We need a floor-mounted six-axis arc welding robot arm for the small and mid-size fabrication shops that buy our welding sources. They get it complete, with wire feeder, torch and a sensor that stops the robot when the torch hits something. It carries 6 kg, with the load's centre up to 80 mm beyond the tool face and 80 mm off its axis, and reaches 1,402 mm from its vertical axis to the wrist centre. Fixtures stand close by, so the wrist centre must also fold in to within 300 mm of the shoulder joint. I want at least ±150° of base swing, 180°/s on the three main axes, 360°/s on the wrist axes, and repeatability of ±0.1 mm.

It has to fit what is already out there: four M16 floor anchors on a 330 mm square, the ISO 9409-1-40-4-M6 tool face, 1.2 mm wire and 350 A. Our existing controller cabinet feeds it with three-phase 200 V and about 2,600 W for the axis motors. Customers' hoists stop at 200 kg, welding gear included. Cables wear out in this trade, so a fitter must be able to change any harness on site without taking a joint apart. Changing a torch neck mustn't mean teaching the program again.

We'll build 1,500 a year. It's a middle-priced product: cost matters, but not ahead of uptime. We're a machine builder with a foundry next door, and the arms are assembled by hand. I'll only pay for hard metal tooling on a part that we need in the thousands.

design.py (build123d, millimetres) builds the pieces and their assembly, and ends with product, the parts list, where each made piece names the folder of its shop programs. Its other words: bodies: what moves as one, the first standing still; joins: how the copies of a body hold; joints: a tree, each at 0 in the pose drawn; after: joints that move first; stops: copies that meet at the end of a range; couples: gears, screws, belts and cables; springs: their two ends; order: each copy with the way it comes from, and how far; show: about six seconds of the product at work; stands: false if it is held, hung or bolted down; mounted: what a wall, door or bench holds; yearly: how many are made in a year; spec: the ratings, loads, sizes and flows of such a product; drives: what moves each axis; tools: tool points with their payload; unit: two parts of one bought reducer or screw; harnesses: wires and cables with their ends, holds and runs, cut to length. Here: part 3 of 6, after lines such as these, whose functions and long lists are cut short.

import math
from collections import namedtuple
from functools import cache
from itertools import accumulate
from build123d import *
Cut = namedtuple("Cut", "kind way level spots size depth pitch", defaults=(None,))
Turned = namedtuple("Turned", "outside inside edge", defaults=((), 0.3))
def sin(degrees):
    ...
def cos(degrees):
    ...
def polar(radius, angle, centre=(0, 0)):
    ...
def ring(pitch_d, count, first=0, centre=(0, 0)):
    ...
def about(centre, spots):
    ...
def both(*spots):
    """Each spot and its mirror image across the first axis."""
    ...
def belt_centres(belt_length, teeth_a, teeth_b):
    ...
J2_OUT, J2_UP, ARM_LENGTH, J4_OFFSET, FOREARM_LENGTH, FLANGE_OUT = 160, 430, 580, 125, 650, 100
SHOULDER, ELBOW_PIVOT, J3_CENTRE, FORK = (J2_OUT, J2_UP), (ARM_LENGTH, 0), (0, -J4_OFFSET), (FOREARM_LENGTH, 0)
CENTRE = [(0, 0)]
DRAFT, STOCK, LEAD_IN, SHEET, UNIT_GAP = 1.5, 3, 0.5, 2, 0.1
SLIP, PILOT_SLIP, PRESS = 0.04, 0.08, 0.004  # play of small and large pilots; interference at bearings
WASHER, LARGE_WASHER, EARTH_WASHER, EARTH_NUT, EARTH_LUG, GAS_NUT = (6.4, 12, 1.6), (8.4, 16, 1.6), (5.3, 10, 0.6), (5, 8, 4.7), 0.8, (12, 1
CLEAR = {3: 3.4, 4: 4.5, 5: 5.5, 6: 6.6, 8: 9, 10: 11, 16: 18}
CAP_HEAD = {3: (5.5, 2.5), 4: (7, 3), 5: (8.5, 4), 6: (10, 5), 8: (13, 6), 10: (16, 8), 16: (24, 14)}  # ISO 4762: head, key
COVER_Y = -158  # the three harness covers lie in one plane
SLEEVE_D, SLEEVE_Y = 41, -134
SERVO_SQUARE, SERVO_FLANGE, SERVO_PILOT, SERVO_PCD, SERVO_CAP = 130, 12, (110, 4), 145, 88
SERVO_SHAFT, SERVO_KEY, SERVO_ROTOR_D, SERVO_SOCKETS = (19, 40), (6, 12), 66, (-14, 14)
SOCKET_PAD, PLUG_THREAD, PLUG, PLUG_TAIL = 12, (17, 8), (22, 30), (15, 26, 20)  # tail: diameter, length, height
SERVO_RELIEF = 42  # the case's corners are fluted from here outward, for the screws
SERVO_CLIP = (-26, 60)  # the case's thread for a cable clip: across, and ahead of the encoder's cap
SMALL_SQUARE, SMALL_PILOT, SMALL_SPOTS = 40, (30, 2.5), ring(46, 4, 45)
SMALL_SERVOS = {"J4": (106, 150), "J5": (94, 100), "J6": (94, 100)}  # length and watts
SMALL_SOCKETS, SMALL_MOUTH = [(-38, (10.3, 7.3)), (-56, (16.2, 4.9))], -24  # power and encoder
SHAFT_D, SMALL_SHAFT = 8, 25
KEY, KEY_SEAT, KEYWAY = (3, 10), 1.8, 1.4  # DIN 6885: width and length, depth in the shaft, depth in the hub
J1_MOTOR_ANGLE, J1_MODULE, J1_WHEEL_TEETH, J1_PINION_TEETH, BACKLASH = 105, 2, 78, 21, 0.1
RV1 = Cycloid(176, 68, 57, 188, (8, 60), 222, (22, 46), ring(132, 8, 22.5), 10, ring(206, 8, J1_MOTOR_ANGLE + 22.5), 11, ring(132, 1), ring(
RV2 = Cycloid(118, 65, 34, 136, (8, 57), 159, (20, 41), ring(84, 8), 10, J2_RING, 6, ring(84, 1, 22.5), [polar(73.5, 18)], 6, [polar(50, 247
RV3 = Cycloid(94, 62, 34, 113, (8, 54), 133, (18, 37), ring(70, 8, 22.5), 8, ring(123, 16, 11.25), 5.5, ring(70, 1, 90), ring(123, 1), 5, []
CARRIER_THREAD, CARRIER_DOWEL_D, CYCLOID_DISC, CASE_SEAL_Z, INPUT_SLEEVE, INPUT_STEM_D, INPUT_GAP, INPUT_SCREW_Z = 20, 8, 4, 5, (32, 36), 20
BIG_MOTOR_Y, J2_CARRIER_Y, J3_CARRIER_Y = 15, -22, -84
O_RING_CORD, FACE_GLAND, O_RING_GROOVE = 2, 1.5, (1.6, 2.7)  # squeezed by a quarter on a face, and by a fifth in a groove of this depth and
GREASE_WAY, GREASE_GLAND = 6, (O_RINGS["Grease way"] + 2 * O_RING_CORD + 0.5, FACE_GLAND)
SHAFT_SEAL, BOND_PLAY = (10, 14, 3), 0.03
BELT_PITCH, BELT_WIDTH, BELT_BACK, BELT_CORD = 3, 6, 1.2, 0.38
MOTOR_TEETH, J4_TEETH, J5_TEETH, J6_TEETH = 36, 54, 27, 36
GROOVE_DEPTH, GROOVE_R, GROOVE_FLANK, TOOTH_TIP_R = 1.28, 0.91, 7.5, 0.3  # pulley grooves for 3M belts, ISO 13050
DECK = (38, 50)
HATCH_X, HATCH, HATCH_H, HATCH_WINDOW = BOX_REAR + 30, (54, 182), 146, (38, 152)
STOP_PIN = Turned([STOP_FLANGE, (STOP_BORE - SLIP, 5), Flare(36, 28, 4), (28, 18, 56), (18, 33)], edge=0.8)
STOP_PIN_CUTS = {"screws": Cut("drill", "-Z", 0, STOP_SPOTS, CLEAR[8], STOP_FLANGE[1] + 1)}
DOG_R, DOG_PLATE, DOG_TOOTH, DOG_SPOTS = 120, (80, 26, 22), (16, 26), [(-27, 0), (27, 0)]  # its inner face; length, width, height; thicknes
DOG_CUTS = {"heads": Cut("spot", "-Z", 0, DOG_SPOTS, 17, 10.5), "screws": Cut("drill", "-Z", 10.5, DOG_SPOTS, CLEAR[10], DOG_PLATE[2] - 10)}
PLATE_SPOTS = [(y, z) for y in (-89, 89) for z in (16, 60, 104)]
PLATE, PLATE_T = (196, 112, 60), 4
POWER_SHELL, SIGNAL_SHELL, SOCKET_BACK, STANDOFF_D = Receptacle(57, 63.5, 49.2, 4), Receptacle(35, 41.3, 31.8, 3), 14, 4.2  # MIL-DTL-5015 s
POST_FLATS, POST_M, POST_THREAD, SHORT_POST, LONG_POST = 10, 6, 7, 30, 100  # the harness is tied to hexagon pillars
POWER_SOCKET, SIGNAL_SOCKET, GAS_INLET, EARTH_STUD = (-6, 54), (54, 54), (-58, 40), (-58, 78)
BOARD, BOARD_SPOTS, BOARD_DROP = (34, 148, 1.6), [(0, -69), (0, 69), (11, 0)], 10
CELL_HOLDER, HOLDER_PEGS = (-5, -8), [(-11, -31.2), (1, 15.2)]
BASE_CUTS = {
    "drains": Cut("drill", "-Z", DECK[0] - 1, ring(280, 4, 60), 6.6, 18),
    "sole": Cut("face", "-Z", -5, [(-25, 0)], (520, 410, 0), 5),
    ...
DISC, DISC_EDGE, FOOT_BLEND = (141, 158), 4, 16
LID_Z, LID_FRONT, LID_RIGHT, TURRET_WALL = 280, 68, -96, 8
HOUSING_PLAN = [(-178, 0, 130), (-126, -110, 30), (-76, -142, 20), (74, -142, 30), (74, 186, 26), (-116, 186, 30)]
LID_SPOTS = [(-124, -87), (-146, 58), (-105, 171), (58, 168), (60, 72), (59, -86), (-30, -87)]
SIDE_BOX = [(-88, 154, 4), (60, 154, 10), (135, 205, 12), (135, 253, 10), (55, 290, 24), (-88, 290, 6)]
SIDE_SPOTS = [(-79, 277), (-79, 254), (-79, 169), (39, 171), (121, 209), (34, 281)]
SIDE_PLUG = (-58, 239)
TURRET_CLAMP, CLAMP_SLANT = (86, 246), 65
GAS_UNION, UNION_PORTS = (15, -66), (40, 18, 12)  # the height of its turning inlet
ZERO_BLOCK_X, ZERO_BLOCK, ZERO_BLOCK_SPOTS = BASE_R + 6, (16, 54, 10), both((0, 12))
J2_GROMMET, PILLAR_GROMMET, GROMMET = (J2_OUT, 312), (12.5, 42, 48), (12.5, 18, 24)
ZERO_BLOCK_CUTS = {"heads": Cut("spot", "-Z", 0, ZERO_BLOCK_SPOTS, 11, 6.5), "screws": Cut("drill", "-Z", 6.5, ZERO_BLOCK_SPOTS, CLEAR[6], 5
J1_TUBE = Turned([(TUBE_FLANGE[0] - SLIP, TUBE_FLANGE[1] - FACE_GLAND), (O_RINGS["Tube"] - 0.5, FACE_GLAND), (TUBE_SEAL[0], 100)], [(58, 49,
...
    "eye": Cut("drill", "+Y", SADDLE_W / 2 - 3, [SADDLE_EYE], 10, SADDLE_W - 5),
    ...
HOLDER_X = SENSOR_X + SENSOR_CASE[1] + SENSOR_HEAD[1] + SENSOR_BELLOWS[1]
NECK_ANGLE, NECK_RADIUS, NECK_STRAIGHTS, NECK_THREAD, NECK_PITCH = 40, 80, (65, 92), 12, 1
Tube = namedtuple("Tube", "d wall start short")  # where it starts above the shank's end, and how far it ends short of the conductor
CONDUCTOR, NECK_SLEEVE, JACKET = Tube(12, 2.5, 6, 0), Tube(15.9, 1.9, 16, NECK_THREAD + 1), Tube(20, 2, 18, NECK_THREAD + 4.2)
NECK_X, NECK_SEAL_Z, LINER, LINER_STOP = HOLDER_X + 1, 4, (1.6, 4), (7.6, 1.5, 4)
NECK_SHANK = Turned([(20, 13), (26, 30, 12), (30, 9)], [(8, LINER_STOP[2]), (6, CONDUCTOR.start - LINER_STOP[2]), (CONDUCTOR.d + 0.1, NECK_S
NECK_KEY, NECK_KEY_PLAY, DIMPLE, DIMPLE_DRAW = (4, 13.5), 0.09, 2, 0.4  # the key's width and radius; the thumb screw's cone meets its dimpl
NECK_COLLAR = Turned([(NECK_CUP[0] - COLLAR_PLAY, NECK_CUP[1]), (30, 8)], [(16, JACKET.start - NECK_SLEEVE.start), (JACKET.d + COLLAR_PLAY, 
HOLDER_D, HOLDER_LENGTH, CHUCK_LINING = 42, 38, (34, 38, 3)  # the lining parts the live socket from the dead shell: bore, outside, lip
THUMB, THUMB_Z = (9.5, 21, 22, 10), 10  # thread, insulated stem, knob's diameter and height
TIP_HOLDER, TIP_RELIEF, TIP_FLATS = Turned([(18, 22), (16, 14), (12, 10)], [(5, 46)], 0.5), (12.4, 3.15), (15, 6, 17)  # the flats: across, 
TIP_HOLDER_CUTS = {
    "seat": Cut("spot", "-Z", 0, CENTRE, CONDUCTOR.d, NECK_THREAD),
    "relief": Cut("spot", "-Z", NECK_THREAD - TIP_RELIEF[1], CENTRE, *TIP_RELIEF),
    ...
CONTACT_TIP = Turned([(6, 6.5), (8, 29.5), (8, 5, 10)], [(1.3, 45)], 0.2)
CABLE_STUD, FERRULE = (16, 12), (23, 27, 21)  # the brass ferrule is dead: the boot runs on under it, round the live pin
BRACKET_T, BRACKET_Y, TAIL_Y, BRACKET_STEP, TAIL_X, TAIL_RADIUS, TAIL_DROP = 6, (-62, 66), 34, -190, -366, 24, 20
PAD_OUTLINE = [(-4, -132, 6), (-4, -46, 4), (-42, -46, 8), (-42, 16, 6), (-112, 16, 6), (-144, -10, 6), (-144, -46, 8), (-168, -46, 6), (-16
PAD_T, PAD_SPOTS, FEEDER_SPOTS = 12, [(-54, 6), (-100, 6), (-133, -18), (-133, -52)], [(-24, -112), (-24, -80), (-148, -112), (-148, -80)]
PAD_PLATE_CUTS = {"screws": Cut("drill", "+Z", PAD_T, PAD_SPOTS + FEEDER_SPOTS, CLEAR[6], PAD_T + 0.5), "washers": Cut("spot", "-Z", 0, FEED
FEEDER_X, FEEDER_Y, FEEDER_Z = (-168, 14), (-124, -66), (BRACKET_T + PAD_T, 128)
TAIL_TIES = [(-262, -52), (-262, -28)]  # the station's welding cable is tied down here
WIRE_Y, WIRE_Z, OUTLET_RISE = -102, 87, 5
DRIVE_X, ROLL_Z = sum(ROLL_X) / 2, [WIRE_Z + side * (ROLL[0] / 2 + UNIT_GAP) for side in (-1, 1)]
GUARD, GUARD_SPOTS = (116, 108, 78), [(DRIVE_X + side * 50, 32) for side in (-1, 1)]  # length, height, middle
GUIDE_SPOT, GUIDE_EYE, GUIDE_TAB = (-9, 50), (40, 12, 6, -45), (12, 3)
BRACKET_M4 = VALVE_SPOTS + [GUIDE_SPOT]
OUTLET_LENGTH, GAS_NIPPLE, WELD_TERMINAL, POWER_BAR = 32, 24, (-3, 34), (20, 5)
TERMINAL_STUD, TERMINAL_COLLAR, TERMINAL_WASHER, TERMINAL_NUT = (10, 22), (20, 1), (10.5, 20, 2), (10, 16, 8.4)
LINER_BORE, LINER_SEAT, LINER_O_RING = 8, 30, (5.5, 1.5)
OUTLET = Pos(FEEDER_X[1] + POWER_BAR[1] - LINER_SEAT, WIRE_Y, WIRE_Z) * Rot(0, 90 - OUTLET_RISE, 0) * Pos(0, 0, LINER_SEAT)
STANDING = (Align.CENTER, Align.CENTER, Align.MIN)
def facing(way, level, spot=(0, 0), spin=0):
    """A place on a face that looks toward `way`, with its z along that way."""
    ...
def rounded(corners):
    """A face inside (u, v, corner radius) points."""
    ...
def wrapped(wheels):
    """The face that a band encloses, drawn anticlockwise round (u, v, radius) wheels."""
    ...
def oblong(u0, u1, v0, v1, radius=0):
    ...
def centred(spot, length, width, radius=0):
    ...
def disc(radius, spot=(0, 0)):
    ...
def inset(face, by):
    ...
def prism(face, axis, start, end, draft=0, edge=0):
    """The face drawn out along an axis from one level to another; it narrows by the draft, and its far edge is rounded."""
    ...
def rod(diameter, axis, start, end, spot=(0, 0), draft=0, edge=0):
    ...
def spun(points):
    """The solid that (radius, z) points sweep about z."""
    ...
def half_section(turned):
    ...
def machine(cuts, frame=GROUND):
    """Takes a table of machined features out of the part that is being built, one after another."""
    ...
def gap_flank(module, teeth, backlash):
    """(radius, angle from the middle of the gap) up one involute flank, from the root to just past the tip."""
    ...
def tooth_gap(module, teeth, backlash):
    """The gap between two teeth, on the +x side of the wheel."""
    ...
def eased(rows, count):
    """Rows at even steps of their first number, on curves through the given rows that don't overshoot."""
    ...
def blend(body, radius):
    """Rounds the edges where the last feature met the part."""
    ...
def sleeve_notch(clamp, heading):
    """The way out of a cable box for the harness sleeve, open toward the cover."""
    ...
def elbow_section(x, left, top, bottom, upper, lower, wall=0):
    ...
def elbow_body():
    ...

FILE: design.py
@cache
def elbow_rooms():
    """The room for the J4 drive and the harness, and the rough seat of the J3 reducer"""
    inner_front = J4_SEAT - 10
    with BuildPart() as room:
        loft([elbow_section(*row, ELBOW_WALL) for row in eased(ELBOW_ROWS, 16)])
        add(prism(oblong(ELBOW_REAR + 13, inner_front, ELBOW_UNDER - 20, ELBOW_TOP), "Y", 0, ELBOW_LEFT), mode=Mode.INTERSECT)
        add(prism(oblong(ELBOW_REAR + 13, inner_front, ELBOW_UNDER + 8, ELBOW_TOP - 9, 8), "Y", 1, ELBOW_RIGHT + ELBOW_WALL + 1, edge=5))
        add(prism(rounded(THROAT_ROOM), "Y", BIG_MOTOR_Y - 10, -42))
        add(prism(inset(rounded(CABLE_BOX), ELBOW_WALL + 2.5), "Y", ELBOW_RIGHT + 22, COVER_Y + 13))
        add(prism(rounded(ELBOW_WINDOW), "Y", COVER_Y - STOCK - 1, SLEEVE_Y + 28))
        add(sleeve_notch(ELBOW_CLAMP, CLAMP_SLANT + 180))
        add(prism(centred(BACK_WINDOW[:2], *BACK_WINDOW[2:], 8), "X", ELBOW_REAR - 7, ELBOW_REAR + 24))
        add(rod(58, "X", inner_front - 1, NOSE_X))
        add(rod(86, "X", J4_WEB, NOSE_X))
        add(rod(J4_HOUSING[0] - 2 * STOCK, "X", J4_SEAT + STOCK, NOSE_X + STOCK + 1))
        add([rod(14, "X", inner_front + 1, BRIDGE_X + BRIDGE_T - 2, spot, 2) for spot in BRIDGE_SPOTS], mode=Mode.SUBTRACT)
        add(rod(22, "X", ELBOW_REAR, ELBOW_REAR + 20, ELBOW_BUFFER, 3, 3), mode=Mode.SUBTRACT)
    with BuildPart() as seat:
        add(rod(RV3.flange_d - 3, "Y", ELBOW_RIGHT - 1, J3_CASE_Y - STOCK, J3_CENTRE, 2))
        add(rod(96, "Y", J3_CASE_Y - STOCK - 1, J3_CASE_Y + 27 - STOCK, J3_CENTRE, 2))
    return room.part, seat.part


def make_elbow():
    with BuildPart() as elbow:
        add(elbow_body())
        for room in elbow_rooms():
            add(room, mode=Mode.SUBTRACT)
        machine(ELBOW_CUTS | ZERO_MARKS["Elbow"])
        machine(PAD_CUTS, TILTED)
        for cut, frame in J3_GAUGE:
            machine({"gauge": cut}, frame)
    return elbow.part


def forearm_side(margin=0, start=FORE_START, corner=10):
    """The outline of a cheek and its cover."""
    height = FORE_H - margin
    return wrapped([(start + corner, height - corner, corner), (start + corner, corner - height, corner), (FORE_NOSE, 0, height)])


@cache
def forearm_body():
    with BuildPart() as body:
        add(prism(forearm_side(), "Y", -FORE_Y - STOCK, FORE_Y + STOCK))
        for side in (1, -1):  # scoops give the bit room at the root screws
            scoop = rounded([(FORE_START - 1, side * 28, 0), (NECK_END, side * (FORE_H + 1), 0), (FORE_START - 1, side * (FORE_H + 1), 0)])
            add(prism(scoop, "Y", 1 - FORK_GAP, FORK_GAP - 1), mode=Mode.SUBTRACT)
        add(prism(oblong(FORK_ROOT, FORE_NOSE + 80, -FORK_GAP, FORK_GAP, 12), "Z", -FORE_H - 1, FORE_H + 1), mode=Mode.SUBTRACT)
        add([rod(2 * FORK_BOSS_R, "Y", side * (FORK_BOSS - 2), side * FORK_GAP, FORK) for side in (1, -1)])
        flange_back = ROOT_X - ROOT_PILOT[1] - STOCK
        add(facing("+X", 0) * spun([(0, flange_back), (BARREL_D / 2, flange_back), (BARREL_D / 2, ROOT_X + ROOT_T - 1), (BARREL_D / 2 - 1, ROOT_X + ROOT_T),
                                    (NECK_R[0] + 2, ROOT_X + ROOT_T), (NECK_R[0], ROOT_X + ROOT_T + 3), (NECK_R[1], NECK_END), (0, NECK_END)]))
    return body.part

@cache
def forearm_rooms():
    """The motor room with its two windows and its way through the neck, and the rough bore of the fork"""
    height = FORE_H - FORE_WALL
    room_side = rounded([(FORE_WINDOW[0] - 4, -28, 4), (NECK_END, -height, 10), (FORK_ROOT - FORE_WALL, -height, 6), (FORK_ROOT - FORE_WALL, height, 6), (NECK_END, height, 10), (FORE_WINDOW[0] - 4, 28, 4)])
    with BuildPart() as room:
        add(prism(room_side, "Y", -FORK_GAP, FORK_GAP))
        add(prism(oblong(*FORE_WINDOW[:2], -FORE_WINDOW[2] / 2, FORE_WINDOW[2] / 2, 14), "Y", -FORE_Y - STOCK - 1, FORE_Y + STOCK + 1))
        add(facing("+X", 0) * spun([(0, ROOT_X - 10), (42, ROOT_X - 10), (NECK_BORE / 2, NECK_END), (0, NECK_END)]))
        for side, x in ((-1, J5_MOTOR_X), (1, J6_MOTOR_X)):  # lugs for the motor plates
            add([prism(centred(spot, 18, 26, 5), "Y", side * (MOTOR_SEAT_Y - 14), side * (FORK_GAP + 1)) for spot in both((x, 35))], mode=Mode.SUBTRACT)
        add(rod(16, "Z", -FORE_H, FORE_TIE_BOSS - FORE_H, FORE_TIE, 3), mode=Mode.SUBTRACT)
        for side in (1, -1):  # bosses behind the middle cover screws
            add([rod(12, "Y", side * 38, side * (FORK_GAP + 1), spot) for spot in COVER_SPOTS[2:4]], mode=Mode.SUBTRACT)
    return room.part, rod(WAVE_PILOT[0] - 2 * STOCK, "Y", -FORE_Y - STOCK - 1, FORE_Y + STOCK + 1, FORK)


def make_forearm():
    with BuildPart() as forearm:
        add(forearm_body())
        for room in forearm_rooms():
            add(room, mode=Mode.SUBTRACT)
        machine(FOREARM_CUTS | ZERO_MARKS["Forearm"])
    return forearm.part


def crown(radius, nose=FOREARM_LENGTH):
    """The outline of the raised panel over a belt."""
    rear = FORE_WINDOW[0] + 32 - radius
    return wrapped([(rear + radius - 14, 14, radius - 14), (rear + radius - 14, -14, radius - 14), (nose, 0, radius)])


@cache
def forearm_cover_body():
    with BuildPart() as body:
        add(prism(forearm_side(), "Z", 0, COVER_FLANGE, 3, 1.5))
        slope = math.degrees(math.atan2(COVER_CROWN[0] - COVER_CROWN[1], COVER_H - COVER_FLANGE))
        add(prism(crown(COVER_CROWN[0]), "Z", COVER_FLANGE, COVER_H, slope, 3))
        add([rod(9.5, "Z", COVER_H, COVER_FLANGE, spot, 3) for spot in COVER_SPOTS], mode=Mode.SUBTRACT)
        add([rod(CLEAR[4] + 0.4, "Z", COVER_FLANGE, 0, spot, 2) for spot in COVER_SPOTS], mode=Mode.SUBTRACT)
    return body.part


def forearm_cover_room():
    return prism(crown(COVER_ROOM + 1), "Z", 0, COVER_H - COVER_WALL, 4, 1)


def make_forearm_cover():
    with BuildPart() as cover:
        add(forearm_cover_body())
        add(forearm_cover_room(), mode=Mode.SUBTRACT)
    return cover.part


@cache
def wrist_body():
    with BuildPart() as body:
        add(rod(2 * WRIST_R, "Y", -WRIST_Y - 2, WRIST_Y + 2))
        add(facing("+X", 0) * spun([(0, 0), *((r, x) for x, r in WRIST_NOSE), (0, WRIST_NOSE[-1][0])]))
        blend(body, 2.5)
    return body.part


@cache
def wrist_rooms():
    """The bevel gears' room, and the hollow of the nose"""
    radius, half_width, front = GEAR_ROOM
    with BuildPart() as room:
        add(rod(2 * radius, "Y", -half_width, half_width))
        split(bisect_by=Plane.YZ.offset(front), keep=Keep.BOTTOM)
        add(rod(WRIST_BORE - 4, "Y", -WRIST_Y - STOCK, WRIST_Y + STOCK))
    return room.part, rod(52, "X", WRIST_FACE + STOCK + 1, WRIST_CUTS["bearing"].level, draft=4, edge=4)


def make_wrist():
    with BuildPart() as wrist:
        add(wrist_body())
        for room in wrist_rooms():
            add(room, mode=Mode.SUBTRACT)
        machine(WRIST_CUTS | ZERO_MARKS["Wrist"])
    return wrist.part


# ================================================================ sheet metal
def pierce(spots, diameter):
    """Holes in the sketch that is being drawn."""
    add([disc(diameter / 2, spot) for spot in spots], mode=Mode.SUBTRACT)


def clamp_spots(centre, heading, distance):
    return [polar(side * distance / 2, heading + 90, centre) for side in (1, -1)]


def socket_spots(centre, socket):
    return [(centre[0] + u, centre[1] + v) for u, v in both((socket.screws / 2, socket.screws / 2), (-socket.screws / 2, socket.screws / 2))]


def make_connector_plate():
    with BuildPart() as plate:
        with BuildSketch():
            with Locations((0, PLATE[2])):
                RectangleRounded(*PLATE[:2], 5)
            pierce(PLATE_SPOTS + [EARTH_STUD], CLEAR[5])
            pierce([GAS_INLET], GAS_NUT[0] + 0.6)
            for centre, socket in ((POWER_SOCKET, POWER_SHELL), (SIGNAL_SOCKET, SIGNAL_SHELL)):
                pierce([centre], socket.d + 0.6)
                pierce(socket_spots(centre, socket), socket.m)
        extrude(amount=PLATE_T)
    return plate.part


def make_box_lid():
    with BuildPart() as lid:
        with BuildSketch():
            RectangleRounded(*HATCH, 7)
            pierce([(x - HATCH_X, y) for x, y in BASE_CUTS["lid"].spots], CLEAR[5])
            pierce(BOARD_SPOTS, STANDOFF_D)
        extrude(amount=SHEET)
    return lid.part


def make_turret_lid():
    with BuildPart() as lid:
        with BuildSketch():
            add(inset(rounded(HOUSING_PLAN), 5))
            add(oblong(-200, LID_FRONT, LID_RIGHT, 200, 12), mode=Mode.INTERSECT)
            pierce(LID_SPOTS, CLEAR[5])
        extrude(amount=SHEET)
    return lid.part


def make_turret_cover():
    with BuildPart() as cover:
        with BuildSketch():
            add(rounded(SIDE_BOX))
            add(oblong(-100, 140, DISC[1] + 1, 300), mode=Mode.INTERSECT)
            pierce(SIDE_SPOTS + clamp_spots(TURRET_CLAMP, CLAMP_SLANT, CLAMP_SCREWS), CLEAR[5])
            pierce([SIDE_PLUG], 13)
        extrude(amount=SHEET)
    return cover.part


def make_arm_cover():
    with BuildPart() as cover:
        with BuildSketch():
            add(rounded(ARM_COVER))
            pierce(ARM_COVER_SPOTS + [spot for clamp in ARM_CLAMPS for spot in clamp_spots(clamp, 0, CLAMP_NARROW)], CLEAR[5])
        extrude(amount=SHEET)
    return cover.part


def make_hub_cap():
    with BuildPart() as cap:
        with BuildSketch():
            Circle(HUB_CAP_D / 2)
            pierce(HUB_CAP_SPOTS, CLEAR[5])
        extrude(amount=SHEET)
    return cap.part


def make_elbow_cover():
    with BuildPart() as cover:
        with BuildSketch():
            add(inset(rounded(CABLE_BOX), 3))
            pierce(ELBOW_SPOTS + clamp_spots(ELBOW_CLAMP, CLAMP_SLANT, CLAMP_SCREWS), CLEAR[5])
        extrude(amount=SHEET)
    return cover.part


def make_elbow_back_cover():  # one half, from the middle of the seam
    y, z, width, height = BACK_COVER
    with BuildPart() as cover:
        with BuildSketch():
            RectangleRounded(width, height, 6)
            pierce(about((-y, -z), BACK_SPOTS), CLEAR[5])
            pierce(about((-y, -z), BACK_GROMMETS), GROMMET[1])
            add(oblong(-width, width, BACK_SEAM / 2, height), mode=Mode.INTERSECT)
        extrude(amount=SHEET)
    return cover.part


def make_belt_cover():
    with BuildPart() as cover:
        with BuildSketch():
            RectangleRounded(*BELT_COVER)
            pierce(BELT_COVER_SPOTS, CLEAR[4])
        extrude(amount=SHEET)
    return cover.part


def make_motor_plate():  # its slots tension the belt
    with BuildPart() as plate:
        with BuildSketch():
            RectangleRounded(*MOTOR_PLATE[:2], 5)
            pierce(CENTRE, SMALL_PILOT[0] + 0.6)
            pierce(SMALL_SPOTS, CLEAR[3])
            with Locations(*both((0, PLATE_SCREW))):
                SlotOverall(*PLATE_SLOT, mode=Mode.SUBTRACT)
        extrude(amount=MOTOR_PLATE[2])
    return plate.part


def bracket_blank(tail_end):
    """The feeder bracket's flat face, with its tail running to tail_end."""
    right, left = BRACKET_Y
    with BuildSketch() as blank:
        add(rounded([(0, right, 6), (0, left, 6), (BRACKET_STEP, left, 12), (BRACKET_STEP - 32, TAIL_Y, 12), (tail_end, TAIL_Y, 0), (tail_end, right, 0)]))
        pierce(BRACKET_SPOTS + TAIL_TIES, CLEAR[6])
        pierce([EYE_SPOT], CLEAR[8])
        pierce(PAD_SPOTS, 6)
        pierce(BRACKET_M4, 4)
    return blank.sketch


def make_feeder_bracket():
    with BuildPart() as bracket:
        extrude(bracket_blank(TAIL_X), BRACKET_T)
        revolve(bracket.faces().sort_by(Axis.X)[0], Axis((TAIL_X, 0, -TAIL_RADIUS), (0, -1, 0)), 90)
        extrude(bracket.faces().sort_by(Axis.Z)[0], TAIL_DROP)
    return bracket.part


def torch_bracket_blank(end, radius=0):
    """The torch bracket's flat face, from its eye to `end`."""
    half = MOUNT_W / 2
    with BuildSketch() as blank:
        add(wrapped([(0, 0, MOUNT_EYE / 2), (MOUNT_NECK, 0, half - 1)]))
        add(rounded([(0, -half, 0), (end, -half, radius), (end, half, radius), (0, half, 0)]))
        fillet(blank.vertices().filter_by_position(Axis.X, MOUNT_EYE / 2, MOUNT_HEEL - 1), 30)
    return blank.sketch


def make_torch_bracket():
    half, tip = MOUNT_W / 2, MOUNT_TIP
    with BuildPart() as bracket:
        extrude(MOUNT_PLACE * torch_bracket_blank(MOUNT_HEEL), MOUNT_T)
        revolve(bracket.faces().sort_by(Axis.Z)[-1], Axis((MOUNT_END - MOUNT_STRAIGHT, 0, MOUNT_HEEL), (0, 1, 0)), 90)
        leg = rounded([(MOUNT_END - MOUNT_STRAIGHT, -half, 0), (MOUNT_END, -half, tip), (MOUNT_END, half, tip), (MOUNT_END - MOUNT_STRAIGHT, half, 0)])
        add(prism(leg, "Z", MOUNT_LEG, MOUNT_LEG - MOUNT_T))
        machine(MOUNT_CUTS)
    return bracket.part


def make_feeder_guard():
    with BuildPart() as guard:
        with BuildSketch():
            with Locations((DRIVE_X, GUARD[2])):
                RectangleRounded(*GUARD[:2], 6)
            pierce(GUARD_SPOTS, CLEAR[4])
        extrude(amount=SHEET)
    return guard.part


# ================================================================ milled pieces
def make_zero_block():
    with BuildPart() as block:
        with BuildSketch():
            RectangleRounded(*ZERO_BLOCK[:2], 3)
        extrude(amount=ZERO_BLOCK[2])
        machine(ZERO_BLOCK_CUTS | ZERO_MARKS["Zero block"])
    return block.part


def make_stop_dog():
    (length, width, height), (thickness, reach) = DOG_PLATE, DOG_TOOTH
    side = [(thickness / 2, -reach, 2), (thickness / 2, 0, 10.5), (length / 2, 0, 1), (length / 2, height, 1)]
    with BuildPart() as dog:
        with BuildSketch(Plane.XZ):
            add(rounded(side + [(-u, v, radius) for u, v, radius in side[::-1]]))
        extrude(amount=width / 2, both=True)
        machine(DOG_CUTS)
    return dog.part


def clamp_half(cuts):
    length, thickness, height = CLAMP
    with BuildPart() as half:
        with BuildSketch():
            add(oblong(-length / 2, length / 2, 0, height, 1))
            pierce([(0, height)], CLAMP_BORE)
        extrude(amount=thickness / 2, both=True)
        machine(cuts)
    return half.part


def make_sleeve_clamp():
    return clamp_half(CLAMP_CUTS)


def make_arm_sleeve_clamp():
    return clamp_half(ARM_CLAMP_CUTS)


def make_clamp_cap():
    return clamp_half(CLAMP_CAP_CUTS)


def make_j4_bridge():
    with BuildPart() as bridge:
        extrude(rounded(BRIDGE_OUTLINE), BRIDGE_T)
        machine(BRIDGE_CUTS)
    return bridge.part


def make_sensor_saddle():
    with BuildPart() as saddle:
        extrude(Plane.XZ * rounded(SADDLE_OUTLINE), SADDLE_W / 2, both=True)
        machine(SADDLE_CUTS)
    return saddle.part


def make_insulating_plate():
    with BuildPart() as plate:
        extrude(rounded(PAD_OUTLINE), PAD_T)
        machine(PAD_PLATE_CUTS)
    return plate.part


def make_battery_board():
    with BuildPart() as board:
        with BuildSketch():
            Rectangle(*BOARD[:2])
            pierce(BOARD_SPOTS, 3.2)
            pierce(HOLDER_PEGS, 2.64)
        extrude(amount=BOARD[2])
    return board.part


# ================================================================ turned pieces
def make_j1_cable_tube():
    with BuildPart() as tube:
        revolve(half_section(J1_TUBE), Axis.Z)
    return tube.part


def make_stop_pin():
    with BuildPart() as pin:
        revolve(half_section(STOP_PIN), Axis.Z)
        machine(STOP_PIN_CUTS)
    return pin.part


def make_tube_liner():
    with BuildPart() as liner:
        revolve(half_section(TUBE_LINER), Axis.Z)
    return liner.part


def make_deck_bush():
    with BuildPart() as bush:
        revolve(half_section(DECK_BUSH), Axis.Z)
    return bush.part


def make_j1_wheel():
    with BuildPart() as wheel:
        revolve(half_section(J1_WHEEL), Axis.Z)
        with BuildSketch():
            with PolarLocations(0, J1_WHEEL_TEETH):
                add(tooth_gap(J1_MODULE, J1_WHEEL_TEETH, BACKLASH))
        extrude(amount=J1_WHEEL.outside[0][1], mode=Mode.SUBTRACT)
        machine(J1_WHEEL_CUTS)
    return wheel.part


def make_j1_pinion():
    with BuildPart() as pinion:
        revolve(half_section(J1_PINION), Axis.Z)
        with BuildSketch():
            with PolarLocations(0, J1_PINION_TEETH):
                add(tooth_gap(J1_MODULE, J1_PINION_TEETH, BACKLASH))
        extrude(amount=J1_PINION.outside[0][1], mode=Mode.SUBTRACT)
        extrude(oblong(0, KEYWAY_TOP, -SERVO_KEY[0] / 2, SERVO_KEY[0] / 2), SERVO_SHAFT[1], mode=Mode.SUBTRACT)
        machine(J1_PINION_CUTS)
    return pinion.part


def make_forearm_barrel():
    with BuildPart() as barrel:
        revolve(half_section(BARREL), Axis.Z)
        machine(BARREL_CUTS | ZERO_MARKS["Forearm barrel"])
        machine({"plug": BARREL_PLUG}, BARREL_PLUG_TURN)
    return barrel.part


def make_j4_shaft():
    with BuildPart() as shaft:
        revolve(half_section(J4_SHAFT), Axis.Z)
        machine(J4_SHAFT_CUTS)
    return shaft.part


def make_trunnion():
    with BuildPart() as trunnion:
        revolve(half_section(TRUNNION), Axis.Z)
        machine(TRUNNION_CUTS)
    return trunnion.part


def make_bearing_cap():
    with BuildPart() as cap:
        revolve(half_section(BEARING_CAP), Axis.Z)
        machine(BEARING_CAP_CUTS)
    return cap.part


def parallel_key(shaft_d=SHAFT_D):  # in its seat, on the +x side of a shaft along z
    with BuildPart() as key:
        with BuildSketch(Plane.YZ.offset(shaft_d / 2 - KEY_SEAT)):
            SlotOverall(KEY[1], KEY[0], rotation=90)
        extrude(amount=KEY[0])
    return key.part


def keyway(bore, length):
    """Cuts a keyway along the bore of the part that is being built."""
    extrude(oblong(0, bore / 2 + KEYWAY, -KEY[0] / 2, KEY[0] / 2), length, mode=Mode.SUBTRACT)


def keyed_shaft(turned, keys):
    with BuildPart() as shaft:
        revolve(half_section(turned), Axis.Z)
        add([Pos(0, 0, z) * parallel_key() for z in keys], mode=Mode.SUBTRACT)
    return shaft.part


def make_j5_shaft():
    return keyed_shaft(J5_SHAFT, J5_SHAFT_KEYS)


def make_cross_shaft():
    return keyed_shaft(CROSS_SHAFT, CROSS_SHAFT_KEYS)


def make_j6_shaft():
    return keyed_shaft(J6_SHAFT, J6_SHAFT_KEYS)


def make_j6_cap():
    with BuildPart() as cap:
        revolve(half_section(J6_CAP), Axis.Z)
        machine(J6_CAP_CUTS | ZERO_MARKS["J6 cap"])
    return cap.part


def make_tool_flange():
    with BuildPart() as flange:
        revolve(half_section(TOOL_FLANGE), Axis.Z)
        machine(TOOL_FLANGE_CUTS)
    return flange.part


def make_torch_spacer():
    with BuildPart() as spacer:
        revolve(half_section(SPACER), Axis.Z)
        machine(SPACER_CUTS)
    return spacer.part


NECK_END_PLACE = Pos(-NECK_RADIUS, 0, NECK_STRAIGHTS[0]) * Rot(0, -NECK_ANGLE, 0) * Pos(NECK_RADIUS, 0, NECK_STRAIGHTS[1])


def swan_neck(tube):
    with BuildPart() as neck:
        with BuildLine(Plane.XZ) as path:
            straight = Line((0, tube.start), (0, NECK_STRAIGHTS[0]))
            bend = JernArc(straight @ 1, (0, 1), NECK_RADIUS, NECK_ANGLE)
            Line(bend @ 1, bend @ 1 + (bend % 1) * (NECK_STRAIGHTS[1] - tube.short))
        with BuildSketch(Plane.XY.offset(tube.start)):
            Circle(tube.d / 2)
            Circle(tube.d / 2 - tube.wall, mode=Mode.SUBTRACT)
        sweep(path=path.line)
    return neck.part


def make_torch_neck():
    return swan_neck(CONDUCTOR)


def make_neck_jacket():
    return swan_neck(JACKET)


DIMPLE_R, DIMPLE_Z = NECK_SHANK.outside[0][0] / 2 - DIMPLE, THUMB_Z + HOLDER_X - NECK_X + DIMPLE_DRAW


def make_neck_shank():
    width, radius = NECK_KEY
    with BuildPart() as shank:
        revolve(half_section(NECK_SHANK), Axis.Z)
        extrude(oblong(radius, HOLDER_D, -width / 2, width / 2), HOLDER_LENGTH, mode=Mode.SUBTRACT)
        add(facing("+X", DIMPLE_R, (0, DIMPLE_Z)) * spun([(0, 0), (DIMPLE + 1, DIMPLE + 1), (0, DIMPLE + 1)]), mode=Mode.SUBTRACT)
    return shank.part


def make_neck_collar():
    with BuildPart() as collar:
        revolve(half_section(NECK_COLLAR), Axis.Z)
    return collar.part


def make_tip_holder():
    with BuildPart() as holder:
        revolve(half_section(TIP_HOLDER), Axis.Z)
        machine(TIP_HOLDER_CUTS)
    return holder.part


# ================================================================ bought motors and reducers, drawn from outside
def servo_socket(servo, across):
    """Where a plug seats on a large motor. The motor's face is z = 0, and its shaft points to +z."""
    return facing("-Y", -SERVO_CAP / 2 - SOCKET_PAD, (across, -servo.body - servo.cap / 2))


def servo_clip(servo):
    return Cut("tap", "-Y", -SERVO_SQUARE / 2, [(SERVO_CLIP[0], SERVO_CLIP[1] - servo.body)], 5, 10)


def servo_stator(servo):
    half, notch = SERVO_SQUARE / 2, SERVO_RELIEF
    waist = [corner for x, y in ((1, 1), (-1, 1), (-1, -1), (1, -1)) for corner in ((x * half, y * notch, 3), (x * notch, y * notch, 9), (x * notch, y * half, 3))[::x * y]]
    with BuildPart() as stator:
        extrude(rounded(waist), -servo.body)
        add(prism(centred((0, 0), SERVO_SQUARE, SERVO_SQUARE, 14), "Z", 0, -SERVO_FLANGE))
        add(prism(centred((0, 0), SERVO_CAP, SERVO_CAP, 6), "Z", -servo.body, -servo.body - servo.cap, edge=2))
        add(prism(oblong(-27, 27, -SERVO_CAP / 2 - SOCKET_PAD, 0, 3), "Z", -servo.body, 2 - servo.body - servo.cap))
        add(rod(SERVO_PILOT[0] - PILOT_SLIP, "Z", 0, SERVO_PILOT[1], edge=0.6))
        add([servo_socket(servo, across) * rod(PLUG_THREAD[0], "Z", 0, PLUG_THREAD[1]) for across in SERVO_SOCKETS])
        add([rod(CLEAR[8], "Z", 0, -SERVO_FLANGE, spot) for spot in ring(SERVO_PCD, 4, 45)], mode=Mode.SUBTRACT)
        add(rod(SERVO_ROTOR_D + 1, "Z", UNIT_GAP - 16, 20 - servo.body - UNIT_GAP), mode=Mode.SUBTRACT)
        add(rod(SERVO_SHAFT[0] + UNIT_GAP, "Z", SERVO_PILOT[1], -servo.body - 1), mode=Mode.SUBTRACT)
        machine({"clip": servo_clip(servo)})
    return stator.part

def servo_rotor(servo):
    with BuildPart() as rotor:
        add(rod(SERVO_SHAFT[0] - 0.02, "Z", -servo.body, SERVO_SHAFT[1], edge=0.6))
        add(rod(SERVO_ROTOR_D, "Z", -16, 20 - servo.body))
        add(prism(centred((0, SERVO_SHAFT[1] - 15), SERVO_KEY[0] - 0.02, 26, 2.5), "X", 0, SERVO_KEY[1]))
    return rotor.part


def make_motor_plug():
    with BuildPart() as plug:
        add(rod(PLUG[0], "Z", 0, PLUG[1], edge=4))
        add(rod(PLUG_TAIL[0], "X", 0, PLUG_TAIL[1], (0, PLUG_TAIL[2]), 4, 1))
        add(rod(PLUG_THREAD[0], "Z", 0, PLUG_THREAD[1] + 1), mode=Mode.SUBTRACT)
    return plug.part


def wrist_stator(axis):
    with BuildPart() as stator:
        with BuildSketch():
            Rectangle(SMALL_SQUARE, SMALL_SQUARE)
        extrude(amount=-SMALL_SERVOS[axis][0])
        fillet(stator.edges().filter_by(Axis.Z), 3)
        Cylinder(SMALL_PILOT[0] / 2, SMALL_PILOT[1], align=STANDING)
        for z, (length, width) in SMALL_SOCKETS:
            add(prism(centred((0, z), length + 3, width + 3), "X", -SMALL_SQUARE / 2, SMALL_MOUTH))
            add(prism(centred((0, z), length, width), "X", SMALL_MOUTH, SMALL_MOUTH + 6.5), mode=Mode.SUBTRACT)
        add([rod(3, "Z", 0, -8, spot) for spot in SMALL_SPOTS], mode=Mode.SUBTRACT)
        add(rod(20.5, "Z", UNIT_GAP - 10, -50 - UNIT_GAP), mode=Mode.SUBTRACT)
        add(rod(SHAFT_D + UNIT_GAP, "Z", SMALL_PILOT[1], -81), mode=Mode.SUBTRACT)
    return stator.part


def make_wrist_rotor():
    with BuildPart() as rotor:
        add(rod(JOURNAL, "Z", -80, SMALL_SHAFT, edge=0.4))
        add(rod(20, "Z", -10, -50))
        add(Pos(0, 0, SMALL_SHAFT - 7.5) * parallel_key())
    return rotor.part


def cycloid_carrier(unit):  # its output face is z = 0
    with BuildPart() as carrier:
        revolve(half_section(Turned([(unit.carrier_d - PILOT_SLIP, 16), (unit.carrier_d + 5, unit.length - 32), (unit.carrier_d - PILOT_SLIP, 16)], [(unit.bore, unit.length)], 0.6)), Axis.Z)
        add([rod(unit.carrier_m, "Z", 0, CARRIER_THREAD + 3, spot) for spot in unit.carrier_spots], mode=Mode.SUBTRACT)
        add([rod(CARRIER_DOWEL_D, "Z", 0, 12, spot) for spot in unit.carrier_dowels], mode=Mode.SUBTRACT)
        for x, y in unit.grease_ways:
            add(rod(GREASE_WAY, "Z", 0, unit.length / 2 + GREASE_WAY / 2, (x, y)), mode=Mode.SUBTRACT)
            add(Rot(0, 0, math.degrees(math.atan2(y, x))) * rod(GREASE_WAY - 1, "X", 0, math.hypot(x, y), (0, unit.length / 2)), mode=Mode.SUBTRACT)
        if unit is RV1:  # the centre gear's bearing
            foot = J1_SLEEVE_Z - DECK[1] - UNIT_GAP
            (collar_d, collar), (sleeve_d, _), _ = J1_SLEEVE.outside
            add(rod(sleeve_d + 2 * UNIT_GAP, "Z", foot, unit.length), mode=Mode.SUBTRACT)
            add(rod(collar_d + 2 * UNIT_GAP, "Z", foot, foot + collar + 2 * UNIT_GAP), mode=Mode.SUBTRACT)
        if unit is RV2:
            split(bisect_by=Plane.XY.offset(unit.case[1] - CYCLOID_DISC - UNIT_GAP), keep=Keep.BOTTOM)
    return carrier.part


def cycloid_case(unit):
    (start, end), (flange_start, flange_end), bore = unit.case, unit.flange, unit.carrier_d + 2 * UNIT_GAP
    shape = Turned([(unit.pilot_d - PILOT_SLIP, flange_start - start), (unit.flange_d, flange_end - flange_start), (unit.pilot_d - PILOT_SLIP, end - flange_end)], [(bore, end - start)], 0.6)
    with BuildPart() as case:
        revolve(Pos(0, 0, start) * half_section(shape), Axis.Z)
        add(rod(bore + 5, "Z", 16 - UNIT_GAP, unit.length - 16 + UNIT_GAP), mode=Mode.SUBTRACT)
        add([rod(unit.case_hole, "Z", *unit.flange, spot) for spot in unit.case_spots], mode=Mode.SUBTRACT)
        add([rod(unit.case_dowel_d, "Z", *unit.flange, spot) for spot in unit.case_dowels], mode=Mode.SUBTRACT)
        add(o_ring_groove(unit.pilot_d - 2 * O_RING_GROOVE[0], flange_end + CASE_SEAL_Z), mode=Mode.SUBTRACT)
        if unit is RV2:  # the cycloid wheels, which drive this case
            add(Pos(0, 0, end - CYCLOID_DISC) * plain_ring(INPUT_STEM_D + 2, bore + 4, CYCLOID_DISC))
    return case.part


def make_j1_centre_gear():
    with BuildPart() as gear:
        revolve(half_section(J1_SLEEVE), Axis.Z)
        add([rod(5, "Z", J1_WHEEL_Z - J1_SLEEVE_Z, 7, spot) for spot in J1_WHEEL_SPOTS], mode=Mode.SUBTRACT)
    return gear.part


def input_gear(stem):
    depth = SERVO_SHAFT[1] - INPUT_GAP
    with BuildPart() as gear:
        revolve(half_section(Turned([INPUT_SLEEVE, (INPUT_STEM_D, stem)], [(SERVO_SHAFT[0], depth), (0, INPUT_SLEEVE[1] + stem - depth)], 0.6)), Axis.Z)
        extrude(oblong(0, KEYWAY_TOP, -SERVO_KEY[0] / 2, SERVO_KEY[0] / 2), depth, mode=Mode.SUBTRACT)
        add(rod(4, "X", 0, INPUT_SLEEVE[0] / 2, (0, INPUT_SCREW_Z)), mode=Mode.SUBTRACT)
    return gear.part


def make_j4_wave_housing():
    with BuildPart() as housing:
        revolve(half_section(Turned([(J4_HOUSING[0] - PILOT_SLIP, J4_HOUSING[1])], [(J4_WAVE[0] + 2 * UNIT_GAP, 8 - UNIT_GAP), (J4_OUTPUT[0] + 2 * UNIT_GAP, J4_HOUSING[1] - 8 + UNIT_GAP)])), Axis.Z)
        add([rod(CLEAR[4], "Z", 0, J4_HOUSING[1], spot) for spot in J4_HOUSING_SPOTS], mode=Mode.SUBTRACT)
    return housing.part


def make_j4_wave_output():
    with BuildPart() as output:
        revolve(Pos(0, 0, 8) * half_section(Turned([(J4_OUTPUT[0] - SLIP, J4_OUTPUT[1] - 8)], [(J4_WAVE[0] + 2 * UNIT_GAP, J4_OUTPUT[1] - 8)])), Axis.Z)
        add(rod(60 + 2 * UNIT_GAP, "Z", 18 - UNIT_GAP, 28 + UNIT_GAP), mode=Mode.SUBTRACT)
        add([rod(5, "Z", J4_OUTPUT[1], J4_OUTPUT[1] - 11, spot) for spot in J4_OUTPUT_SPOTS], mode=Mode.SUBTRACT)
        add(rod(BARREL_CUTS["output dowel"].size, "Z", J4_OUTPUT[1], J4_OUTPUT[1] - 6, *BARREL_CUTS["output dowel"].spots), mode=Mode.SUBTRACT)
    return output.part


def make_j4_wave_generator():
    with BuildPart() as generator:
        add(rod(J4_WAVE[0] - 0.02, "Z", J4_OUTPUT[1] - 2, -J4_WAVE[2], edge=0.5))
        add(rod(60, "Z", 18, 28))
        add(rod(J4_WAVE[1], "Z", J4_OUTPUT[1], -J4_WAVE[2]), mode=Mode.SUBTRACT)
        add(prism(oblong(-9, 9, J4_WAVE[0] / 2 - 0.5, J4_WAVE[0]), "Z", -J4_WAVE[2], 6 - J4_WAVE[2]), mode=Mode.SUBTRACT)
        add(Pos(0, 0, 7 - J4_WAVE[2]) * parallel_key(J4_WAVE[0]))
    return generator.part


def make_wrist_wave_housing():  # z runs from the output face to the input side
    (flange_d, flange_start, end), (pilot_d, start) = WAVE_FLANGE, WAVE_PILOT
    with BuildPart() as housing:
        shape = Turned([(pilot_d - SLIP, flange_start - start), (flange_d - SLIP, end - flange_start)], [(WAVE_OUTPUT[0] + UNIT_GAP, end - start)])
        revolve(Pos(0, 0, start) * half_section(shape), Axis.Z)
        add(rod(WAVE_OUTPUT[0] + 4 + UNIT_GAP, "Z", WAVE_RACE[0] - UNIT_GAP, WAVE_RACE[1] + UNIT_GAP), mode=Mode.SUBTRACT)
        add([rod(CLEAR[3], "Z", flange_start, end, spot) for spot in WAVE_HOUSING_SPOTS], mode=Mode.SUBTRACT)
    return housing.part


def make_wrist_wave_output():
    (diameter, length), (start, end) = WAVE_OUTPUT, WAVE_RACE
    with BuildPart() as output:
        revolve(half_section(Turned([(diameter - SLIP, start), (diameter + 4, end - start), (diameter - SLIP, length - end)], [(WAVE_HUB[0], length)])), Axis.Z)
        add(rod(WAVE_HUB[0] + 6 + UNIT_GAP, "Z", 8 - UNIT_GAP, 14 + UNIT_GAP), mode=Mode.SUBTRACT)
        add([rod(3, "Z", 0, WAVE_THREAD + 1, spot) for spot in ring(WAVE_OUTPUT_PCD, 8)], mode=Mode.SUBTRACT)
    return output.part


def make_wrist_wave_generator():
    with BuildPart() as generator:
        add(rod(WAVE_HUB[0] - UNIT_GAP, "Z", WAVE_HUB[1], WAVE_OUTPUT[1]))
        add(rod(WAVE_HUB[0] + 6, "Z", 8, 14))
        Hole(SHAFT_D / 2)
        keyway(SHAFT_D, WAVE_OUTPUT[1])
    return generator.part


def make_mitre_gear():  # the pitch cone's apex is the origin
    pitch_r = BEVEL_MODULE * BEVEL_TEETH / 2
    cone = pitch_r / sin(45)
    inner = 1 - BEVEL_FACE / cone
    tip, root = ((pitch_r + rise * cos(45), pitch_r - rise * sin(45)) for rise in (BEVEL_MODULE, -2 * BEVEL_MODULE))
    flank = gap_flank(BEVEL_MODULE, BEVEL_TEETH / cos(45), BACKLASH)[::2]
    outline = [polar(r, side * angle) for side in (1, -1) for r, angle in flank[::side]]
    heel = [Vector(u * cos(45), v, 2 * pitch_r - u * sin(45)) for u, v in outline]
    gap = Solid.make_loft([Wire.make_polygon([point * share for point in heel]) for share in (inner - 0.05, 1.05)], True)
    with BuildPart() as gear:
        toe_tip, toe_root = ((r * inner, z * inner) for r, z in (tip, root))
        hub_r, hub_end = BEVEL_HUB[0] / 2, BEVEL_HUB[1]
        add(spun([(SHAFT_D / 2, toe_root[1]), toe_root, toe_tip, tip, root, (hub_r, root[1] + 1), (hub_r, hub_end), (5, hub_end), (5, BEVEL_BACK), (SHAFT_D / 2, BEVEL_BACK)]))
        add([Rot(0, 0, 360 * k / BEVEL_TEETH) * gap for k in range(BEVEL_TEETH)], mode=Mode.SUBTRACT)
        keyway(SHAFT_D, BEVEL_BACK)
        add(rod(3, "X", SHAFT_D / 2 + KEYWAY, hub_r, (0, BEVEL_SCREW)), mode=Mode.SUBTRACT)
    return gear.part


def toothed_pulley(pulley):
    (start, end), tip_r = pulley.grooves, tip_d(pulley.teeth) / 2
    middle = tip_r - GROOVE_DEPTH + GROOVE_R
    with BuildPart() as wheel:
        revolve(half_section(pulley.blank), Axis.Z)
        add(Pos(0, 0, start) * plain_ring(2 * tip_r - 4, 2 * tip_r + 1, end - start), mode=Mode.SUBTRACT)
        with BuildSketch(Plane.XY.offset(start)) as teeth:
            Circle(tip_r)
            with PolarLocations(0, pulley.teeth):
                add(wrapped([(middle, 0, GROOVE_R), (middle + 2, 0, GROOVE_R + 2 * sin(GROOVE_FLANK))]), mode=Mode.SUBTRACT)
            fillet([corner for corner in teeth.vertices() if math.hypot(corner.X, corner.Y) > tip_r - 0.01], TOOTH_TIP_R)
            Circle(tip_r - 2, mode=Mode.SUBTRACT)
        extrude(amount=end - start)
        keyway(*pulley.blank.inside[0])
        machine({"set screw": pulley.screw})
    return wheel.part


def belt(length, driven_teeth):  # from the driven pulley toward +x; its teeth lie in the grooves
    wheels = [(0, 0, tip_d(driven_teeth) / 2 + 0.02), (belt_centres(length, driven_teeth, MOTOR_TEETH), 0, tip_d(MOTOR_TEETH) / 2 + 0.02)]
    with BuildPart() as band:
        extrude(wrapped([(u, v, r + BELT_BACK) for u, v, r in wheels]), BELT_WIDTH)
        extrude(wrapped(wheels), BELT_WIDTH, mode=Mode.SUBTRACT)
    return band.part


# ================================================================ standard parts
def hexagon(across_flats):
    return rounded([(*polar(across_flats / 2 / cos(30), 60 * k), 0) for k in range(6)])


@cache
def cap_screw(size, length):
    head, key = CAP_HEAD[size]
    r, tip, top = size / 2, min(0.12 * size, 0.6), size / 10
    with BuildPart() as screw:
        add(spun([(0, -length), (r - tip, -length), (r, tip - length), (r, 0), (head / 2, 0), (head / 2, size - top), (head / 2 - top, size), (0, size)]))
        add(prism(hexagon(key), "Z", size, 0.45 * size), mode=Mode.SUBTRACT)
    return screw.part


@cache
def set_screw(size, length):
    with BuildPart() as screw:
        add(spun([(0, -length), (0.38 * size, -length), (size / 2, 0.12 * size - length), (size / 2, 0), (0, 0)]))
        add(prism(hexagon(size / 2), "Z", 0, -0.39 * length), mode=Mode.SUBTRACT)
    return screw.part


@cache
def plain_ring(bore, outside, width):
    with BuildPart() as part:
        Cylinder(outside / 2, width, align=STANDING)
        Hole(bore / 2)
    return part.part


def inner_ring(bearing):
    return plain_ring(bearing[0], bearing[1], bearing[3])


def outer_ring(bearing):
    return plain_ring(bearing[1] + UNIT_GAP, *bearing[2:])


def lip_seal(bore, outside, width):
    r, rim = bore / 2, outside / 2
    with BuildPart() as seal:
        add(spun([(r + 1, 0), (rim, 0), (rim, width), (rim - 2, width), (rim - 2, 2), (r + 2.5, 2), (r + 2, width - 1), (r, width - 1), (r, width - 2.5)]))
    return seal.part


def make_cross_shaft_seal():
    bore, outside, width = SHAFT_SEAL
    with BuildPart() as seal:
        revolve(half_section(Turned([(outside, width)], [(bore, 1), (bore, bore + 1, width - 1)], 0.1)), Axis.Z)
    return seal.part


def o_ring(bore, cord=O_RING_CORD):
    with BuildPart() as seal:
        Torus((bore + cord) / 2, cord / 2)
    return seal.part


def o_ring_groove(bore, z):
    depth, width = O_RING_GROOVE
    return spun([(bore / 2 + r, z + side * width / 2) for r, side in ((0, -1), (depth, -1), (depth, 1), (0, 1))])


def hex_plug(size, length, across_flats, height):
    with BuildPart() as plug:
        add(rod(size, "Z", 0, -length, edge=0.5))
        extrude(hexagon(across_flats), height)
        add(prism(hexagon(size / 2), "Z", height, 1), mode=Mode.SUBTRACT)
    return plug.part


def make_buffer():
    with BuildPart() as buffer:
        add(rod(BUFFER[0], "Z", 0, BUFFER[1], edge=3))
        add(rod(8, "Z", 0, -BUFFER_STUD, edge=0.5))
    return buffer.part


def grommet(bore, groove, rim, wall):
    with BuildPart() as part:
        revolve(Pos(0, 0, -wall - 2) * half_section(Turned([(groove + 3, 2), (groove, wall), (rim, 2)], [(bore, wall + 4)], 0.6)), Axis.Z)
    return part.part


def tie_post(length):
    with BuildPart() as post:
        extrude(hexagon(POST_FLATS), length)
        add(rod(POST_M, "Z", 0, -POST_THREAD, edge=0.4))
    return post.part


def make_cable_clip():  # its tab lies on z = 0, and its loop runs along y
    (reach, thickness), radius = CLIP_TAB, CLIP_BORE / 2 + CLIP_WALL
    with BuildPart() as clip:
        extrude(rounded([(-6, -CLIP_W / 2, 5), (reach, -CLIP_W / 2, 0), (reach, CLIP_W / 2, 0), (-6, CLIP_W / 2, 5)]), thickness)
        add(rod(2 * radius, "Y", -CLIP_W / 2, CLIP_W / 2, (reach, radius)))
        add([rod(CLIP_BORE, "Y", -CLIP_W, CLIP_W, (reach, radius)), rod(CLEAR[5], "Z", 0, thickness)], mode=Mode.SUBTRACT)
    return clip.part


def make_gas_union():
    height, reach, outlet = UNION_PORTS
    with BuildPart() as union:
        extrude(hexagon(14), height / 2)
        add([rod(13, "Z", 0, height, edge=1), rod(12, "X", 0, reach, (0, outlet), edge=1), rod(POST_M, "Z", 0, -POST_THREAD, edge=0.4)])
        add([rod(5, "Z", outlet - 3, height), rod(4, "X", 0, reach, (0, outlet))], mode=Mode.SUBTRACT)
    return union.part


def panel_socket(shell):  # its flange lies on z = 0
    with BuildPart() as socket:
        with BuildSketch():
            RectangleRounded(shell.square, shell.square, 4)
            pierce(socket_spots((0, 0), shell), CLEAR[shell.m])
        extrude(amount=3)
        add(rod(shell.d, "Z", -SOCKET_BACK, 20, edge=0.8))
        add(rod(shell.d - 5, "Z", 8, 20), mode=Mode.SUBTRACT)
        add(prism(centred((0, shell.d / 2 - 3), 3, 3), "Z", 8, 19))
    return socket.part


def make_gas_inlet():
    with BuildPart() as inlet:
        extrude(hexagon(17), 9)
        add(rod(12, "Z", -SOCKET_BACK, 20, edge=0.6))
        Hole(2)
    return inlet.part


def make_sensor_coupling():
    mouth, inside, outside = COUPLING
    with BuildPart() as coupling:
        extrude(hexagon(15), 4)
        add(rod(12, "Z", outside, -inside, edge=0.5))
        add([rod(mouth, "Z", outside, outside - 7), rod(mouth, "Z", -inside, 7 - inside)], mode=Mode.SUBTRACT)
    return coupling.part


def hex_nut(size, across_flats, height):
    with BuildPart() as nut:
        extrude(hexagon(across_flats), height)
        Hole(size / 2)
    return nut.part


def make_lifting_eye():
    with BuildPart() as eye:
        add(rod(20, "Z", 0, EYE_COLLAR, draft=6))
        add(rod(8, "Z", 0, -EYE_SHANK, edge=0.5))
        with Locations(Pos(0, 0, EYE_COLLAR + 13) * Rot(90, 0, 0)):
            Torus(14, 4)
    return eye.part


def make_lead_guide():
    (reach, radius, wire, tilt), (width, thickness) = GUIDE_EYE, GUIDE_TAB
    with BuildPart() as guide:
        extrude(wrapped([(0, 0, width / 2), (0, reach - radius - wire / 3, wire / 3)]), thickness)
        with Locations(Pos(0, reach, thickness / 2) * Rot(0, tilt, 0)):
            Torus(radius, wire / 2)
        Hole(CLEAR[4] / 2)
    return guide.part


# ================================================================ bought welding equipment
def turned_part(shape):
    with BuildPart() as part:
        revolve(half_section(shape), Axis.Z)
    return part.part


def make_sensor_case():  # z runs toward the torch, and -x toward J6
    diameter, length = SENSOR_CASE
    flat = SADDLE_TOP - TORCH_OFFSET
    with BuildPart() as case:
        revolve(half_section(Turned([SENSOR_CASE], [(CABLE_STUD[0], 14), (6, length - 14)], 2)), Axis.Z)
        extrude(oblong(flat, -12, -SADDLE_W / 2, SADDLE_W / 2), length)
        extrude(oblong(-diameter, flat, -diameter, diameter), length, mode=Mode.SUBTRACT)
        add(rod(SENSOR_GLAND[0], "Z", 2, -SENSOR_GLAND[1], SENSOR_GLAND_SPOT, edge=1))
        add([rod(5, "X", flat, flat + 11, (0, x - SENSOR_X)) for x, _ in SENSOR_SPOTS], mode=Mode.SUBTRACT)
        add([rod(SADDLE_DOWEL[0], "X", flat, flat + 8, (-y, x - SENSOR_X)) for x, y in SADDLE_DOWELS], mode=Mode.SUBTRACT)
        add(Rot(0, 0, SENSOR_SCREW[0]) * rod(5, "X", diameter / 2, diameter / 2 - 6.2, (0, SENSOR_SCREW[1])), mode=Mode.SUBTRACT)
    return case.part


def make_sensor_head():
    (head_d, head), (bellows_d, bellows) = SENSOR_HEAD, SENSOR_BELLOWS
    shape = Turned([(head_d, head - 3), (head_d - 5, 4), (bellows_d - 5, bellows_d, 7), (bellows_d, 22), (bellows_d, HOLDER_D + 8, bellows - 30)], [(6, head + bellows)], 1)
    with BuildPart() as part:
        revolve(half_section(shape), Axis.Z)
    return part.part


def make_chuck_socket():
    (stem_d, stem), taper, (collar_d, collar) = NECK_SHANK.outside
    diameter, length, (width, radius) = CHUCK_LINING[0], HOLDER_LENGTH - CHUCK_LINING[2], NECK_KEY
    with BuildPart() as socket:
        revolve(half_section(Turned([(diameter, length)], [(6, 0.7), (stem_d + 0.1, stem - 0.2), (taper[0], 0.5), taper, (collar_d + 0.2, collar)], 0.1)), Axis.Z)
        add(prism(oblong(radius + 0.2, collar_d / 2 + 1, (NECK_KEY_PLAY - width) / 2, (width - NECK_KEY_PLAY) / 2), "Z", length - collar, length - 1, edge=0.5))
        add(rod(6, "X", 0, diameter / 2, (0, THUMB_Z)), mode=Mode.SUBTRACT)
        add(o_ring_groove(stem_d, NECK_SEAL_Z), mode=Mode.SUBTRACT)
    return socket.part


def make_chuck_lining():
    bore, outside, lip = CHUCK_LINING
    with BuildPart() as lining:
        revolve(half_section(Turned([(outside, HOLDER_LENGTH)], [(bore, HOLDER_LENGTH - lip), (NECK_COLLAR.outside[-1][0] + 0.2, lip)])), Axis.Z)
        add(rod(11.2, "X", 0, outside / 2, (0, THUMB_Z)), mode=Mode.SUBTRACT)
    return lining.part


def make_torch_chuck():
    with BuildPart() as chuck:
        revolve(half_section(Turned([(HOLDER_D, HOLDER_LENGTH)], [(CHUCK_LINING[1], HOLDER_LENGTH)], 0.4)), Axis.Z)
        add(rod(12, "X", 0, HOLDER_D / 2, (0, THUMB_Z)), mode=Mode.SUBTRACT)
    return chuck.part


def liner_stop():
    """A flat crimped on a liner, which the gas passes on both sides"""
    return prism(centred((0, 0), *LINER_STOP[:2]), "Z", 0, LINER_STOP[2]) - rod(LINER[0], "Z", 0, LINER_STOP[2])


def make_neck_liner():  # it leads the wire to the contact tip, and the gas flows round it
    with BuildPart() as liner:
        add(swan_neck(Tube(LINER[1], (LINER[1] - LINER[0]) / 2, 0, NECK_THREAD + CONTACT_TIP.outside[0][1] - TIP_HOLDER_CUTS["tip"].level)))
        add(liner_stop())
    return liner.part


def make_thumb_screw():
    thread, stem, knob_d, knob = THUMB
    with BuildPart() as screw:
        revolve(Pos(0, 0, 0.5) * half_section(Turned([(1, 6, 2.5), (6, thread - 3), (11, stem), (knob_d, knob)], edge=1)), Axis.Z)
        add([rod(3, "Z", thread + stem, thread + stem + knob, spot) for spot in ring(knob_d + 1.5, 10, 18)], mode=Mode.SUBTRACT)
    return screw.part


@cache
def make_power_bar():  # from the welding terminal to the outlet
    (x, z), (width, thickness), front, right = WELD_TERMINAL, POWER_BAR, FEEDER_X[1], FEEDER_Y[0]
    with BuildPart() as bar:
        add(prism(oblong(WIRE_Y - width / 2, WIRE_Y + width / 2, z - 8, WIRE_Z - 8, 2), "X", front, front + thickness))
        add(OUTLET * rod(38, "Z", -7, 0))
        add(prism(centred((WIRE_Y, z), width - 4, 10), "X", front, x - 6))
        add(rod(TERMINAL_STUD[0], "Y", WIRE_Y, right - TERMINAL_COLLAR[1] - TERMINAL_STUD[1], WELD_TERMINAL, edge=0.6))
        add(rod(TERMINAL_COLLAR[0], "Y", right, right - TERMINAL_COLLAR[1], WELD_TERMINAL))
        add(OUTLET * rod(LINER_BORE, "Z", -7, 0), mode=Mode.SUBTRACT)
    return bar.part
